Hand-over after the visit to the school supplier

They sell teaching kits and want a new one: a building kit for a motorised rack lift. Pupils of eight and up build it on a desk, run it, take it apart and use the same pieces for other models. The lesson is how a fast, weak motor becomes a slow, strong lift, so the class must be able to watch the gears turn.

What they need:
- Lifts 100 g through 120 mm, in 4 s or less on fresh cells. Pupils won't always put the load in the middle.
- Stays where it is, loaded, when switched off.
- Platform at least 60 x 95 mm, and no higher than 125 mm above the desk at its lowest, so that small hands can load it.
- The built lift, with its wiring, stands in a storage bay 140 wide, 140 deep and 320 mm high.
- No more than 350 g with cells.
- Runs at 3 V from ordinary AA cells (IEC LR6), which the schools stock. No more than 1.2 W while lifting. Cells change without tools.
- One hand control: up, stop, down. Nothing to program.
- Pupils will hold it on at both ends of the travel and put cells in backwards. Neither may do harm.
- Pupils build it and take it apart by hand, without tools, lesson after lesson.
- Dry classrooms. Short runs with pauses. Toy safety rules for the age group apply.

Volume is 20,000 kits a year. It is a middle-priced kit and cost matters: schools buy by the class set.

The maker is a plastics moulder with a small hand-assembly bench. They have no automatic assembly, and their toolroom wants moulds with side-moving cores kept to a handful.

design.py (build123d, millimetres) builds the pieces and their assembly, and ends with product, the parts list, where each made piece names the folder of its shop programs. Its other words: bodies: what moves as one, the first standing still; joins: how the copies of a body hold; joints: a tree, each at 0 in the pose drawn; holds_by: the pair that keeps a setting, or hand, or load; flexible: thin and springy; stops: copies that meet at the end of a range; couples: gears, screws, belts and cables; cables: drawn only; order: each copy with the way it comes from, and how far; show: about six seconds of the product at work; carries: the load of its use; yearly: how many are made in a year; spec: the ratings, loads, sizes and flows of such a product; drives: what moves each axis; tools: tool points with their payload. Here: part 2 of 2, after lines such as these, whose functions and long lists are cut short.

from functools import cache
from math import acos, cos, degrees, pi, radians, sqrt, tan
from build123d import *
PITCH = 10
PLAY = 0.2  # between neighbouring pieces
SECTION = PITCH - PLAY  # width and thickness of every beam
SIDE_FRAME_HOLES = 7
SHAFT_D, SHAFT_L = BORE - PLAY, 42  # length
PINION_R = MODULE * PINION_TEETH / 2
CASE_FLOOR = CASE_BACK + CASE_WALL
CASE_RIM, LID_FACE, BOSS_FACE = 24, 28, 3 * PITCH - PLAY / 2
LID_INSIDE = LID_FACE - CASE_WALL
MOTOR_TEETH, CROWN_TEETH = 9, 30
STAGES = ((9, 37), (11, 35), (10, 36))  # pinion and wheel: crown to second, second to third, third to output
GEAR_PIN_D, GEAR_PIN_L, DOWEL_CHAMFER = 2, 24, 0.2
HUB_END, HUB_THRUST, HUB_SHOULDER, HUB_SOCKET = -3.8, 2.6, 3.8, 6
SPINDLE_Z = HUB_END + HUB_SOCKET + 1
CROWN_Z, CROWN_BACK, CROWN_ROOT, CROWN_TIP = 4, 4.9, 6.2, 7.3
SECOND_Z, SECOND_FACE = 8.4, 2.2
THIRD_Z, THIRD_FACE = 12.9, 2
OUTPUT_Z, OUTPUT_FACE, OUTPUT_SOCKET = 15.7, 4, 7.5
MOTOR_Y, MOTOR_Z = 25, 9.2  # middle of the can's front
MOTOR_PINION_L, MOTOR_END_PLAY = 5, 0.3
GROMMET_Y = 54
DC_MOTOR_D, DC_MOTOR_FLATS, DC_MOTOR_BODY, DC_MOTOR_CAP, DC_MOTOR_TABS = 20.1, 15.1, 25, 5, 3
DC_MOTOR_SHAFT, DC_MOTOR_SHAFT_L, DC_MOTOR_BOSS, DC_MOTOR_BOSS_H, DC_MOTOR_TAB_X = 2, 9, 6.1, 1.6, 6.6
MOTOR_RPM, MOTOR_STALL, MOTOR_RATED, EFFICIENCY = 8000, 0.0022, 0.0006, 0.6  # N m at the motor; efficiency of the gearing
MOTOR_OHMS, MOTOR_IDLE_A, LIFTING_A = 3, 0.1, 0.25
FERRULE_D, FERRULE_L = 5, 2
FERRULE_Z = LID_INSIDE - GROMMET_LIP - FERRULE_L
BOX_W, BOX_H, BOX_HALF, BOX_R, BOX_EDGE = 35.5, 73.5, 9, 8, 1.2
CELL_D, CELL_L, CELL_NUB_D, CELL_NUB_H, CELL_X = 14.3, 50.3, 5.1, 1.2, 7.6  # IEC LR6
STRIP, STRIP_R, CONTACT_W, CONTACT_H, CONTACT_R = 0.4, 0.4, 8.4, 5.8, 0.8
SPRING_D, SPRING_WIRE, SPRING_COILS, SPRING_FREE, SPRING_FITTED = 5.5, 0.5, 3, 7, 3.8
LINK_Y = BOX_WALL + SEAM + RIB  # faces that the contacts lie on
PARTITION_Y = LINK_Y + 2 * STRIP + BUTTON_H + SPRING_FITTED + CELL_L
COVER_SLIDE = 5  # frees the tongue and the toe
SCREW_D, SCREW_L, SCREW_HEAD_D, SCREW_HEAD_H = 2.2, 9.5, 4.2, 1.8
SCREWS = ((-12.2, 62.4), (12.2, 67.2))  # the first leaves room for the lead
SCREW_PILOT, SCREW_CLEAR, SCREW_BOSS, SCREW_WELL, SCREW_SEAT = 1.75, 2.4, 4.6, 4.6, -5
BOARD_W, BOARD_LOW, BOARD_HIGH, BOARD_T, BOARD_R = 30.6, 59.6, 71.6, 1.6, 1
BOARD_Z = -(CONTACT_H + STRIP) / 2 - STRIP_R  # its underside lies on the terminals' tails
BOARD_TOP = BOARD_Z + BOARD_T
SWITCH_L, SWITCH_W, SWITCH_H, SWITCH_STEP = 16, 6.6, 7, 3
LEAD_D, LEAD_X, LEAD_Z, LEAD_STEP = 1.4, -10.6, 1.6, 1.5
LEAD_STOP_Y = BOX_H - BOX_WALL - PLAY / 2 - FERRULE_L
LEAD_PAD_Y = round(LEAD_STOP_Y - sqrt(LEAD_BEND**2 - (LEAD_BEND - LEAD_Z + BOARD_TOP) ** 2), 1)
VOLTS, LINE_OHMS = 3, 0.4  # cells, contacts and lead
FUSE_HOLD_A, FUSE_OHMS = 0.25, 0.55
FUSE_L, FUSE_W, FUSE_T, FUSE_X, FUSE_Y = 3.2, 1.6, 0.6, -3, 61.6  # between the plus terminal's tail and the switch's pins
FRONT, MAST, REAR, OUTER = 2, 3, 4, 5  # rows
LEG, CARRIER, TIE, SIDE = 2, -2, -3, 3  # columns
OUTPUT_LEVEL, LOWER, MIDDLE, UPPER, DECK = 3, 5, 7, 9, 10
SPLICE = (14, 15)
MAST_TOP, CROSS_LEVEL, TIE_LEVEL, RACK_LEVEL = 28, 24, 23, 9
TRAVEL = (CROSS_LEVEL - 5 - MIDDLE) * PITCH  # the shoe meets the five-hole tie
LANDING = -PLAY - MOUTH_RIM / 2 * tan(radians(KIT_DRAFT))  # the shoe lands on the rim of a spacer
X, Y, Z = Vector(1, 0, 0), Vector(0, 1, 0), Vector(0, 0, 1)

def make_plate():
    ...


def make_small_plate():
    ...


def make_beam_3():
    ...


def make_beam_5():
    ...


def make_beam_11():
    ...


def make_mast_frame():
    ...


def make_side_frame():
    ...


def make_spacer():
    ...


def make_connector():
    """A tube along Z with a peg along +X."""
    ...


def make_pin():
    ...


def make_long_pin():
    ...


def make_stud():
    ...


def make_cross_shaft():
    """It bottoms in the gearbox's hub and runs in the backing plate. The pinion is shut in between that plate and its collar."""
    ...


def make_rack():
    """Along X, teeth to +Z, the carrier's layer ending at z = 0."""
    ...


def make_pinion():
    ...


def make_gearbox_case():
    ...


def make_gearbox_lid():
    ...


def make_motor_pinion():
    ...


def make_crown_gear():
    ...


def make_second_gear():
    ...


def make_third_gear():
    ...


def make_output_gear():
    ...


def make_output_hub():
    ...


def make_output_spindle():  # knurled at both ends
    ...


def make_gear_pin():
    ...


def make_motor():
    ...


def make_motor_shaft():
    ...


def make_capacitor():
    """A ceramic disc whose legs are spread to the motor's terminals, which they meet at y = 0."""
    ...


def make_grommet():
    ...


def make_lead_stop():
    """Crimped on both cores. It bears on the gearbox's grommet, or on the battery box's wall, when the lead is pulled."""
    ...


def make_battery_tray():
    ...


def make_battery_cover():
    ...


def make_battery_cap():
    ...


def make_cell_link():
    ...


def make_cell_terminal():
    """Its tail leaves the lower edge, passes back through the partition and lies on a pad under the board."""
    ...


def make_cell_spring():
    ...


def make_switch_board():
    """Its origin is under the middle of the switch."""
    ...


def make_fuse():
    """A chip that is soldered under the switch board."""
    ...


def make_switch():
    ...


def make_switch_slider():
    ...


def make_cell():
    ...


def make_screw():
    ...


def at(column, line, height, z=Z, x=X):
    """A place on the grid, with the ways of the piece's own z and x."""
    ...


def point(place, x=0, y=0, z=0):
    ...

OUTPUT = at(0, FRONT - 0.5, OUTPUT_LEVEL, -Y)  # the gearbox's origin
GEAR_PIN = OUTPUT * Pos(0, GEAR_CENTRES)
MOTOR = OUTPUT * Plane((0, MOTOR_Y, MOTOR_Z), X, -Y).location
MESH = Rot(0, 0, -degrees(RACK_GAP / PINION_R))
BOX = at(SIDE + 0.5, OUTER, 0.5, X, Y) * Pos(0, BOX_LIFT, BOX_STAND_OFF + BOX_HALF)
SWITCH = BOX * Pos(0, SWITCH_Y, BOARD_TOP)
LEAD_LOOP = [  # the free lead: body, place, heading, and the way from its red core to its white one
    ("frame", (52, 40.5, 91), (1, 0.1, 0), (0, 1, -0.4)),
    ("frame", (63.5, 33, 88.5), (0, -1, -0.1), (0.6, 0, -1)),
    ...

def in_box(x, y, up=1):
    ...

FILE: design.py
def lead(side):
    """One core, from its pad on the switch board to its terminal on the motor."""
    step = side * LEAD_STEP / 2
    core = BOX * Pos(LEAD_X + step, 0)
    terminal = OUTPUT * Pos(side * DC_MOTOR_TAB_X, MOTOR_Y + DC_MOTOR_BODY + 2, MOTOR_Z + 1)
    grommet = OUTPUT * Pos(step, GROMMET_Y)
    return [
        ["frame", point(core, y=LEAD_PAD_Y, z=BOARD_TOP), [1, 0, 0.2]],
        ["frame", point(core, y=LEAD_STOP_Y, z=LEAD_Z), [0, 0, 1]],
        ["frame", point(core, y=BOX_H, z=LEAD_Z), [0, 0, 1]],
        *([body, list(Vector(place) + Vector(across).normalized() * step), list(heading)] for body, place, heading, across in LEAD_LOOP),
        ["carriage", point(grommet, z=LID_FACE + 4), [0, 1, 0]],
        ["carriage", point(grommet, z=FERRULE_Z), [0, 1, 0]],
        ["carriage", point(terminal), [0, 1, 0]],
    ]


if __name__ == "__main__":
    plate, mast_frame, beam_3, beam_5, beam_11 = make_plate(), make_mast_frame(), make_beam_3(), make_beam_5(), make_beam_11()
    small_plate, connector, pin, long_pin, spacer = make_small_plate(), make_connector(), make_pin(), make_long_pin(), make_spacer()
    cell, cell_spring, cell_terminal, screw, lead_stop = make_cell(), make_cell_spring(), make_cell_terminal(), make_screw(), make_lead_stop()
    assembly = Compound(children=[
        # base and mast
        at(0, 0, 0) * plate,  # Plate-1
        at(0, MAST, 1, -Y) * mast_frame,  # Mast frame-1
        at(0, MAST, MAST_TOP, Y) * mast_frame,  # Mast frame-2
        at(LEG, REAR, 1, Z, -Y) * connector,  # Connector-1
        at(0, REAR, 1, Z, -Y) * connector,  # Connector-2
        at(TIE, REAR, 1, Z, X) * connector,  # Connector-3
        *[at(column, REAR, 0.5) * pin for column in (LEG, 0)],  # Pin
        *[at(side * LEG, MAST, k, Z, side * X) * connector for side in (-1, 1) for k in SPLICE],  # Connector
        *[at(side * (LEG + 1), MAST, SPLICE[0], X, Z) * beam_3 for side in (-1, 1)],  # Beam 3
        at(-LEG - 1.5, MAST, SPLICE[0] - 1, X, Z) * make_stud(),  # Stud-1
        at(0, REAR, CROSS_LEVEL, Y) * beam_5,  # Beam 5-1
        *[at(side * LEG, MAST + 0.5, CROSS_LEVEL, Y) * pin for side in (-1, 1)],  # Pin
        # rack, its carrier and the stops
        *[at(CARRIER, REAR, k, X, Z) * beam_11 for k in (6, 17)],  # Beam 11
        at(CARRIER + 0.5, REAR, RACK_LEVEL, X, Z) * make_rack(),  # Rack-1
        at(CARRIER, REAR, TIE_LEVEL, X, -Y) * connector,  # Connector-8
        at(TIE, REAR, CROSS_LEVEL - 2, X, Z) * beam_5,  # Beam 5-2
        *[at(TIE + 0.5, REAR, TIE_LEVEL - i, X, Z) * pin for i in range(3)],  # Pin
        at(TIE, REAR, 0.5) * long_pin,  # Long pin-1
        at(TIE, REAR, OUTPUT_LEVEL - 1) * spacer,  # Spacer-1
        # carriage: a plate slides in the mast's opening, and each guide beam is pinned to it twice
        at(0, MAST, MIDDLE, Y) * small_plate,  # Small plate-1
        at(0, FRONT, LOWER, Y) * beam_5,  # Beam 5-3
        at(0, FRONT, UPPER, Y) * beam_5,  # Beam 5-4
        at(0, FRONT, MIDDLE, Y) * beam_3,  # Beam 3-3
        at(1, REAR, LOWER, Y) * beam_3,  # Beam 3-4
        at(1, REAR, UPPER, Y) * beam_3,  # Beam 3-5
        *[at(-1, FRONT + 0.5, k, Y) * pin for k in (LOWER, MIDDLE, UPPER)],  # Pin
        at(1, FRONT + 0.5, MIDDLE, Y) * pin,  # Pin-11
        at(0, MAST + 0.5, UPPER, Y) * pin,  # Pin-12
        *[at(1, FRONT + 0.5, k, Y, Z) * long_pin for k in (LOWER, UPPER)],  # Long pin
        # backing: a second plate carries the shaft's outer end and the shoe, level with the pinion; a beam above it keeps it from turning
        at(CARRIER, OUTER, LOWER - 1, Y, Z) * small_plate,  # Small plate-2
        at(TIE, REAR, LOWER, Y, Z) * beam_5,  # Beam 5-5
        at(CARRIER, OUTER, MIDDLE, Y) * beam_5,  # Beam 5-6
        *[at(TIE, REAR + 0.5, k, Y, Z) * pin for k in (OUTPUT_LEVEL, LOWER, MIDDLE)],  # Pin
        *[at(0, MAST + 0.5, k, Y, Z) * long_pin for k in (LOWER, MIDDLE)],  # Long pin
        at(0, REAR, MIDDLE, Y) * spacer,  # Spacer-2
        # platform
        *[at(side * LEG, FRONT - 0.5, UPPER, Y) * pin for side in (-1, 1)],  # Pin
        *[at(side * LEG, FRONT - 1, UPPER, Y, Z) * connector for side in (-1, 1)],  # Connector
        at(0, -1, DECK, Z, Y) * plate,  # Plate-2
        # drive
        OUTPUT * make_gearbox_case(),  # Gearbox case-1
        OUTPUT * make_gearbox_lid(),  # Gearbox lid-1
        OUTPUT * Pos(0, GROMMET_Y, LID_INSIDE) * make_grommet(),  # Grommet-1
        OUTPUT * Pos(0, GROMMET_Y, FERRULE_Z) * lead_stop,  # Lead stop-1
        MOTOR * make_motor(),  # Motor-1
        MOTOR * make_motor_shaft(),  # Motor shaft-1
        MOTOR * Pos(0, 0, DC_MOTOR_SHAFT_L - MOTOR_PINION_L) * Rot(0, 0, -90) * make_motor_pinion(),  # Motor pinion-1
        MOTOR * Pos(0, 0, -DC_MOTOR_BODY - 2) * Rot(-90, 0, 0) * make_capacitor(),  # Capacitor-1
        GEAR_PIN * Pos(0, 0, CASE_FLOOR) * make_gear_pin(),  # Gear pin-1
        GEAR_PIN * make_crown_gear(),  # Crown gear-1
        OUTPUT * make_second_gear(),  # Second gear-1
        GEAR_PIN * make_third_gear(),  # Third gear-1
        OUTPUT * make_output_gear(),  # Output gear-1
        OUTPUT * Pos(0, 0, SPINDLE_Z) * make_output_spindle(),  # Output spindle-1
        OUTPUT * MESH * make_output_hub(),  # Output hub-1
        OUTPUT * MESH * Pos(0, 0, HUB_END + HUB_SOCKET - SHAFT_L) * make_cross_shaft(),  # Cross shaft-1
        at(0, REAR, OUTPUT_LEVEL, -Y) * MESH * make_pinion(),  # Pinion-1
        # battery box on its frame
        at(SIDE, MAST, SIDE_FRAME_HOLES, -X, Y) * make_side_frame(),  # Side frame-1
        BOX * make_battery_tray(),  # Battery tray-1
        BOX * make_battery_cover(),  # Battery cover-1
        BOX * make_battery_cap(),  # Battery cap-1
        *[BOX * Pos(x, y, SCREW_SEAT) * Rot(180, 0, 0) * screw for x, y in SCREWS],  # Screw
        BOX * Plane((LEAD_X, LEAD_STOP_Y, LEAD_Z), X, Y).location * lead_stop,  # Lead stop-2
        SWITCH * Pos(0, 0, -BOARD_T) * make_switch_board(),  # Switch board-1
        BOX * Pos(FUSE_X, FUSE_Y, BOARD_Z - FUSE_T) * make_fuse(),  # Fuse-1
        SWITCH * make_switch(),  # Switch-1
        SWITCH * make_switch_slider(),  # Switch slider-1
        in_box(0, LINK_Y) * make_cell_link(),  # Cell link-1
        *[in_box(side * CELL_X, PARTITION_Y, -1) * cell_terminal for side in (-1, 1)],  # Cell terminal
        in_box(-CELL_X, LINK_Y + STRIP) * cell_spring,  # Cell spring-1
        in_box(CELL_X, PARTITION_Y - STRIP, -1) * cell_spring,  # Cell spring-2
        in_box(-CELL_X, LINK_Y + STRIP + SPRING_FITTED) * cell,  # Cell-1
        in_box(CELL_X, PARTITION_Y - STRIP - SPRING_FITTED, -1) * cell,  # Cell-2
    ])


# ================================================================ product
def copies(name, *numbers):
    return [f"{name}-{n}" for n in numbers]


def made(folder, material, finish):
    return {"folder": folder, "material": material, "finish": finish}


def put(names, side=None, travel=2 * PITCH):
    step = {"put": [names] if isinstance(names, str) else names}
    return step if side is None else {**step, "from": list(side), "travel": travel}


def hinge(name, place, axis=-Y):
    return {"name": name, "type": "hinge", "on": "carriage", "moves": name, "at": point(place), "axis": list(axis)}


ACETAL = "acetal (POM)"
GREEN, GREY, YELLOW, ORANGE, BLUE, LIGHT_BLUE, CHARCOAL = (f"{c} plastic" for c in ("#7cc62e", "#d6d7d4", "#f0c716", "#ee6a1e", "#2f8fd8", "#62b9ee", "#4b4c4e"))
MOTOR_NAME = f"small brushed DC motor 130, 3 V, {MOTOR_RPM} rpm, knurled shaft"
SWITCH_NAME = "slide switch DPDT centre off (on-off-on), 16 x 6.6, 3 mm steps, 2 A 6 V"
RATIO = CROWN_TEETH / MOTOR_TEETH * STAGES[0][1] / STAGES[0][0] * STAGES[1][1] / STAGES[1][0] * STAGES[2][1] / STAGES[2][0]
FORCE = RATIO * EFFICIENCY * 1000 / PINION_R  # newtons at the rack for each N m of the motor
STALL_A = VOLTS / (MOTOR_OHMS + LINE_OHMS + FUSE_OHMS)
PEAK = MOTOR_STALL * (STALL_A - MOTOR_IDLE_A) / (VOLTS / MOTOR_OHMS - MOTOR_IDLE_A)  # N m that the motor gives on these cells, behind the fuse
PAYLOAD = 0.1
PLATFORM = point(at(0, -1, DECK), z=SECTION / 2)

PINNED = {  # each pin or piece with pegs, and the pieces that it clicks into
    "Pin-1": ["Plate-1", "Connector-1"], "Pin-2": ["Plate-1", "Connector-2"], "Long pin-1": ["Plate-1", "Spacer-1"],
    "Connector-1": ["Mast frame-1"], "Connector-2": ["Mast frame-1"], "Connector-3": ["Beam 11-1"],
    "Mast frame-1": copies("Connector", 4, 6), "Mast frame-2": copies("Connector", 5, 7),
    "Connector-4": ["Beam 3-1"], "Connector-5": ["Beam 3-1"], "Connector-6": ["Beam 3-2"], "Connector-7": ["Beam 3-2"], "Stud-1": ["Beam 3-1"],
    "Pin-3": ["Mast frame-2", "Beam 5-1"], "Pin-4": ["Mast frame-2", "Beam 5-1"], "Connector-8": ["Mast frame-2"],
    "Pin-5": ["Connector-8", "Beam 5-2"], "Pin-6": ["Beam 11-2", "Beam 5-2"], "Pin-7": ["Beam 11-2", "Beam 5-2"], "Rack-1": copies("Beam 11", 1, 2),
    "Side frame-1": ["Plate-1"], "Battery tray-1": ["Side frame-1"],
    "Pin-8": ["Small plate-1", "Beam 5-3"], "Pin-9": ["Small plate-1", "Beam 3-3"], "Pin-10": ["Small plate-1", "Beam 5-4"], "Pin-11": ["Small plate-1", "Beam 3-3"],
    "Pin-12": ["Small plate-1", "Beam 3-5"], "Long pin-2": ["Beam 3-4", "Beam 5-3"], "Long pin-3": ["Beam 3-5", "Beam 5-4"],
    "Pin-13": ["Beam 5-5", "Small plate-2"], "Pin-14": ["Beam 5-5", "Small plate-2"], "Pin-15": ["Beam 5-5", "Beam 5-6"],
    "Long pin-4": ["Small plate-1", "Small plate-2"], "Long pin-5": ["Small plate-1", "Beam 5-6"],
    "Pin-16": ["Beam 5-4", "Connector-9"], "Pin-17": ["Beam 5-4", "Connector-10"],
    "Connector-9": ["Plate-2"], "Connector-10": ["Plate-2"], "Gearbox case-1": ["Beam 5-3", "Beam 3-3"],
}

product = {
    "name": "Motorised rack lift, building kit model",
    "yearly": 20000,
    "pieces": {
        "Plate": made("plate", "ABS", GREEN),
        "Small plate": made("small_plate", "ABS", BLUE),
        "Mast frame": made("mast_frame", "ABS", GREY),
        "Side frame": made("side_frame", "ABS", GREY),
        "Beam 3": made("beam_3", "ABS", YELLOW),
        "Beam 5": made("beam_5", "ABS", BLUE),
        "Beam 11": made("beam_11", "ABS", ORANGE),
        "Rack": made("rack", "ABS", YELLOW),
        "Connector": made("connector", ACETAL, LIGHT_BLUE),
        "Pin": made("pin", ACETAL, ORANGE),
        "Long pin": made("long_pin", ACETAL, BLUE),
        "Stud": made("stud", ACETAL, BLUE),
        "Spacer": made("spacer", ACETAL, YELLOW),
        "Cross shaft": made("cross_shaft", ACETAL, "black plastic"),
        "Pinion": made("pinion", ACETAL, BLUE),
        "Gearbox case": made("gearbox_case", "PC", "clear"),
        "Gearbox lid": made("gearbox_lid", "PC", "clear"),
        "Motor pinion": made("motor_pinion", ACETAL, "#e0312d plastic"),
        "Crown gear": made("crown_gear", "PA6", "#2fa84a plastic"),
        "Second gear": made("second_gear", ACETAL, "#e0312d plastic"),
        "Third gear": made("third_gear", "PA6", "#4a5ee0 plastic"),
        "Output gear": made("output_gear", ACETAL, YELLOW),
        "Output hub": made("output_hub", ACETAL, CHARCOAL),
        "Output spindle": made("output_spindle", "cold-heading steel C10C", "nickel"),
        "Battery tray": made("battery_tray", "ABS", "#38393a plastic"),
        "Battery cover": made("battery_cover", "ABS", CHARCOAL),
        "Battery cap": made("battery_cap", "ABS", "#f6951d plastic"),
        "Cell link": made("cell_link", "brass C260", "nickel"),
        "Cell terminal": made("cell_terminal", "brass C260", "nickel"),
        "Cell spring": made("cell_spring", "spring steel", "nickel"),
        "Switch board": made("switch_board", "FR4", "green"),
        "Motor": {"bought": MOTOR_NAME, "material": "steel", "finish": "zinc steel", "grams": 16.6},
        "Motor shaft": {"bought": MOTOR_NAME, "material": "steel", "finish": "steel", "grams": 0.27},
        "Capacitor": {"bought": "ceramic disc capacitor 100 nF 50 V", "material": "ceramic", "finish": "#c9873a plastic", "grams": 0.15},
        "Grommet": {"bought": "rubber grommet for a 5 mm hole, 5 x 3, 1.5 mm panel", "material": "rubber", "finish": "black rubber", "grams": 0.19, "flexible": True},
        "Lead stop": {"bought": f"crimp stop sleeve for a 3 mm cord, {FERRULE_D} x {FERRULE_L}", "material": "aluminium", "finish": "aluminium", "grams": 0.07},
        "Gear pin": {"bought": f"ISO2338 {GEAR_PIN_D}x{GEAR_PIN_L}"},
        "Switch": {"bought": SWITCH_NAME, "material": "zinc steel", "finish": "blackened steel", "grams": 1.4},
        "Switch slider": {"bought": SWITCH_NAME, "material": "pom", "finish": "#38393a plastic", "grams": 0.2},
        "Fuse": {"bought": f"resettable fuse 1206, hold {FUSE_HOLD_A} A, trip 0.5 A, 16 V", "material": "FR4", "finish": "black plastic", "grams": 0.01},
        "Cell": {"bought": "CELL AA", "grams": 23},
        "Screw": {"bought": f"TAPPING {SCREW_D}x{SCREW_L}"},
    },
    "bodies": {
        "frame": ["Plate-1"],
        "carriage": ["Plate-2", *copies("Small plate", 1, 2), *copies("Beam 5", 3, 4, 5, 6), *copies("Beam 3", 3, 4, 5), *copies("Pin", *range(8, 18)), *copies("Long pin", 2, 3, 4, 5), "Spacer-2",
                     *copies("Connector", 9, 10), "Gearbox case-1", "Gearbox lid-1", "Grommet-1", "Lead stop-1", "Motor-1", "Capacitor-1", "Gear pin-1"],
        "output": ["Output gear-1", "Output spindle-1", "Output hub-1", "Cross shaft-1", "Pinion-1"],
        "third gear": ["Third gear-1"],
        "second gear": ["Second gear-1"],
        "crown gear": ["Crown gear-1"],
        "rotor": ["Motor shaft-1", "Motor pinion-1"],
        "slider": ["Switch slider-1"],
    },
    "joins": [
        *([male, female, "snap"] for male, females in PINNED.items() for female in females),  # a long pin's middle layer is shut in between the other two
        ["Motor shaft-1", "Motor pinion-1", "press"],
        *(["Output spindle-1", name, "press"] for name in ("Output gear-1", "Output hub-1")),
        ["Cell link-1", "Battery tray-1", "snap"],
        ["Gearbox lid-1", "Gearbox case-1", "snap"],
        ["Grommet-1", "Gearbox lid-1", "snap"],
        ["Battery cover-1", "Battery cap-1", "snap"],  # its rim bears on the tray, so only bowing its roof frees the barb
        ["Capacitor-1", "Motor-1", "solder"],
        ["Cell spring-1", "Cell link-1", "solder"],
        ["Cell spring-2", "Cell terminal-2", "solder"],
        *([name, "Switch board-1", "solder"] for name in ("Switch-1", "Fuse-1", "Cell terminal-1", "Cell terminal-2")),
    ],
    "joints": [
        {"name": "lift", "type": "slide", "on": "frame", "moves": "carriage", "at": point(at(0, MAST, MIDDLE)), "axis": list(Z), "range": [LANDING, TRAVEL + PLAY]},
        hinge("output", OUTPUT * Pos(0, 0, OUTPUT_Z)),
        hinge("third gear", GEAR_PIN * Pos(0, 0, THIRD_Z)),
        hinge("second gear", OUTPUT * Pos(0, 0, SECOND_Z)),
        hinge("crown gear", GEAR_PIN * Pos(0, 0, CROWN_ROOT)),
        hinge("rotor", MOTOR, Z),
        {"name": "switch", "type": "slide", "on": "frame", "moves": "slider", "at": point(SWITCH, z=SWITCH_H), "axis": list(Y), "range": [-SWITCH_STEP, SWITCH_STEP], "holds_by": ["Switch slider-1", "Switch-1"]},
    ],
    "stops": [
        {"joint": "lift", "at": LANDING, "between": ["Beam 5-5", "Spacer-1"]},
        {"joint": "lift", "at": TRAVEL + PLAY, "between": ["Beam 5-5", "Beam 5-2"]},
        *({"joint": "switch", "at": side * SWITCH_STEP, "between": ["Switch slider-1", "Switch-1"]} for side in (-1, 1)),
    ],
    "couples": [
        {"follows": "output", "drive": "lift", "ratio": degrees(1 / PINION_R), "between": ["Pinion-1", "Rack-1"]},
        {"follows": "third gear", "drive": "output", "ratio": -STAGES[2][1] / STAGES[2][0], "between": ["Third gear-1", "Output gear-1"]},
        {"follows": "second gear", "drive": "third gear", "ratio": -STAGES[1][1] / STAGES[1][0], "between": ["Second gear-1", "Third gear-1"]},
        {"follows": "crown gear", "drive": "second gear", "ratio": -STAGES[0][1] / STAGES[0][0], "between": ["Crown gear-1", "Second gear-1"]},
        {"follows": "rotor", "drive": "crown gear", "ratio": CROWN_TEETH / MOTOR_TEETH, "between": ["Motor pinion-1", "Crown gear-1"]},
    ],
    # Speed is without load. With the guide's friction the payload asks about a quarter of the peak; switched off, the motor's drag and that friction hold it.
    "drives": [{"joint": "lift", "by": ["Motor-1", "Motor shaft-1"], "rated": round(MOTOR_RATED * FORCE, 1), "peak": round(PEAK * FORCE, 1), "speed": round(MOTOR_RPM / 60 / RATIO * 2 * pi * PINION_R), "brake": False}],
    "tools": [{"on": "Plate-2", "at": PLATFORM, "payload_kg": PAYLOAD}],
    "carries": [{"on": ["Plate-2"], "newtons": round(PAYLOAD * 9.81)}],
    # One rail: 3 V from two AA cells in series. The motor draws 0.25 A lifting the payload and 0.35 A at its rating, for the 3 s of a stroke; stalled, 0.76 A on fresh cells and 0.6 A on half-used ones.
    # The resettable fuse holds 0.25 A and opens from 0.5 A, so it cuts a short or a stall on either stop; no more than 0.75 W can stay in the motor. Centring the switch resets it.
    # Cell-1 plus - Cell terminal-1 - board: resettable fuse - switch - red core - motor - white core - switch - board - Cell terminal-2 - Cell spring-2 - Cell-2 - Cell link-1 - Cell spring-1 - Cell-1 minus.
    # The board crosses the switch's outer contacts, so the two ends of the slider are up and down; its middle opens both poles and is the stop. There is no driver, brake, encoder or sensor.
    "cables": [{"d": LEAD_D, "finish": finish, "through": lead(side)} for side, finish in ((-1, "#e02020 plastic"), (1, "white plastic"))],
    "order": [
        {"group": "motor", "steps": [put(["Motor-1", "Motor shaft-1"]), put("Motor pinion-1", -Z), put("Capacitor-1", Z)]},
        {"group": "lid", "steps": [put("Gearbox lid-1"), put("Grommet-1", -Y), put("Lead stop-1", Y)]},
        {"group": "hub", "steps": [put("Output hub-1"), put("Output spindle-1", -Y)]},
        {"group": "gear motor", "steps": [put("Gearbox case-1"), *(put(name, -Y, 4 * PITCH) for name in ("@hub", "Gear pin-1", "Crown gear-1", "Second gear-1", "@motor", "Third gear-1", "Output gear-1", "@lid"))]},
        {"group": "link", "steps": [put("Cell link-1"), put("Cell spring-1", Z)]},
        {"group": "minus terminal", "steps": [put("Cell terminal-2"), put("Cell spring-2", -Z)]},
        {"group": "board", "steps": [put("Switch board-1"), put("Fuse-1", -X), put(["Switch-1", "Switch slider-1"], X), put("Cell terminal-1", -X), put("@minus terminal", -X)]},  # all soldered from below, outside the tray
        {"group": "battery box", "steps": [put("Battery tray-1"), *(put(name, X) for name in ("@link", "@board", "Lead stop-2", "Battery cap-1")), put(copies("Screw", 1, 2), -X)]},
        {"group": "rack", "steps": [put("Rack-1"), put("Beam 11-1", -X), put("Beam 11-2", -X), put("Connector-3", -X)]},
        {"group": "carriage front", "steps": [put("Small plate-1"), put([*copies("Pin", 8, 9, 10, 11), *copies("Long pin", 2, 3)], -Y, 3 * PITCH), put(["Pin-12", *copies("Long pin", 4, 5)], Y), put(["Beam 5-3", "Beam 3-3", "Beam 5-4"], -Y),
                                              put(copies("Pin", 16, 17), -Y), put(copies("Connector", 9, 10), -Y), put("@gear motor", -Y), put("Cross shaft-1", Y), put("Plate-2", Z)]},
        {"group": "backing", "steps": [put("Beam 5-5"), put(copies("Pin", 13, 14, 15), Y), put(["Small plate-2", "Beam 5-6"], Y)]},
        {"group": "upper mast", "steps": [put("Mast frame-2"), put(copies("Connector", 5, 7), -Z), put(copies("Pin", 3, 4), Y), put("Beam 5-1", Y), put("Connector-8", Y)]},
        put("Plate-1"),
        put(["Pin-1", "Pin-2", "Long pin-1"], Z),
        put(copies("Connector", 1, 2), Z),
        put("Mast frame-1", -Y),
        put("@rack", Z, 3 * PITCH),
        put("Spacer-1", Z),
        put("Side frame-1", Z),
        put("@carriage front", -Y, 6 * PITCH),
        put(["Beam 3-4", "Beam 3-5", "Spacer-2", "Pinion-1"], Y, 3 * PITCH),
        put("@backing", Y, 3 * PITCH),
        put(copies("Connector", 4, 6), Z),
        put("@upper mast", Z, 3 * PITCH),
        put("Beam 3-1", -X),
        put("Beam 3-2", X),
        put("Stud-1", -X),
        put(copies("Pin", 5, 6, 7), -X),
        put("Beam 5-2", -X),
        put("@battery box", X),
        put(copies("Cell", 1, 2), X),  # each is tilted in against its spring
        {"put": ["Battery cover-1"], "path": [list(-Z * COVER_SLIDE), list(X * 2 * PITCH)]},
    ],
    "show": [
        {"move": {"switch": SWITCH_STEP}, "seconds": 0.3},
        {"move": {"lift": TRAVEL}, "seconds": 2.8, "steady": True},
        {"move": {"switch": 0}, "seconds": 0.3},
        {"move": {"switch": -SWITCH_STEP}, "seconds": 0.4},
        {"move": {"lift": 0}, "seconds": 2.4, "steady": True},
        {"move": {"switch": 0}, "seconds": 0.3},
    ],
    "spec": {
        "grams": 265,
        "volts": VOLTS,
        "watts": 1.2,
        "work": [{"drive": "rotor", "by": "motor", "out": "lift", "travel": TRAVEL, "newtons": round(PAYLOAD * 9.81), "rated": MOTOR_RATED * 1000}],
    },
}
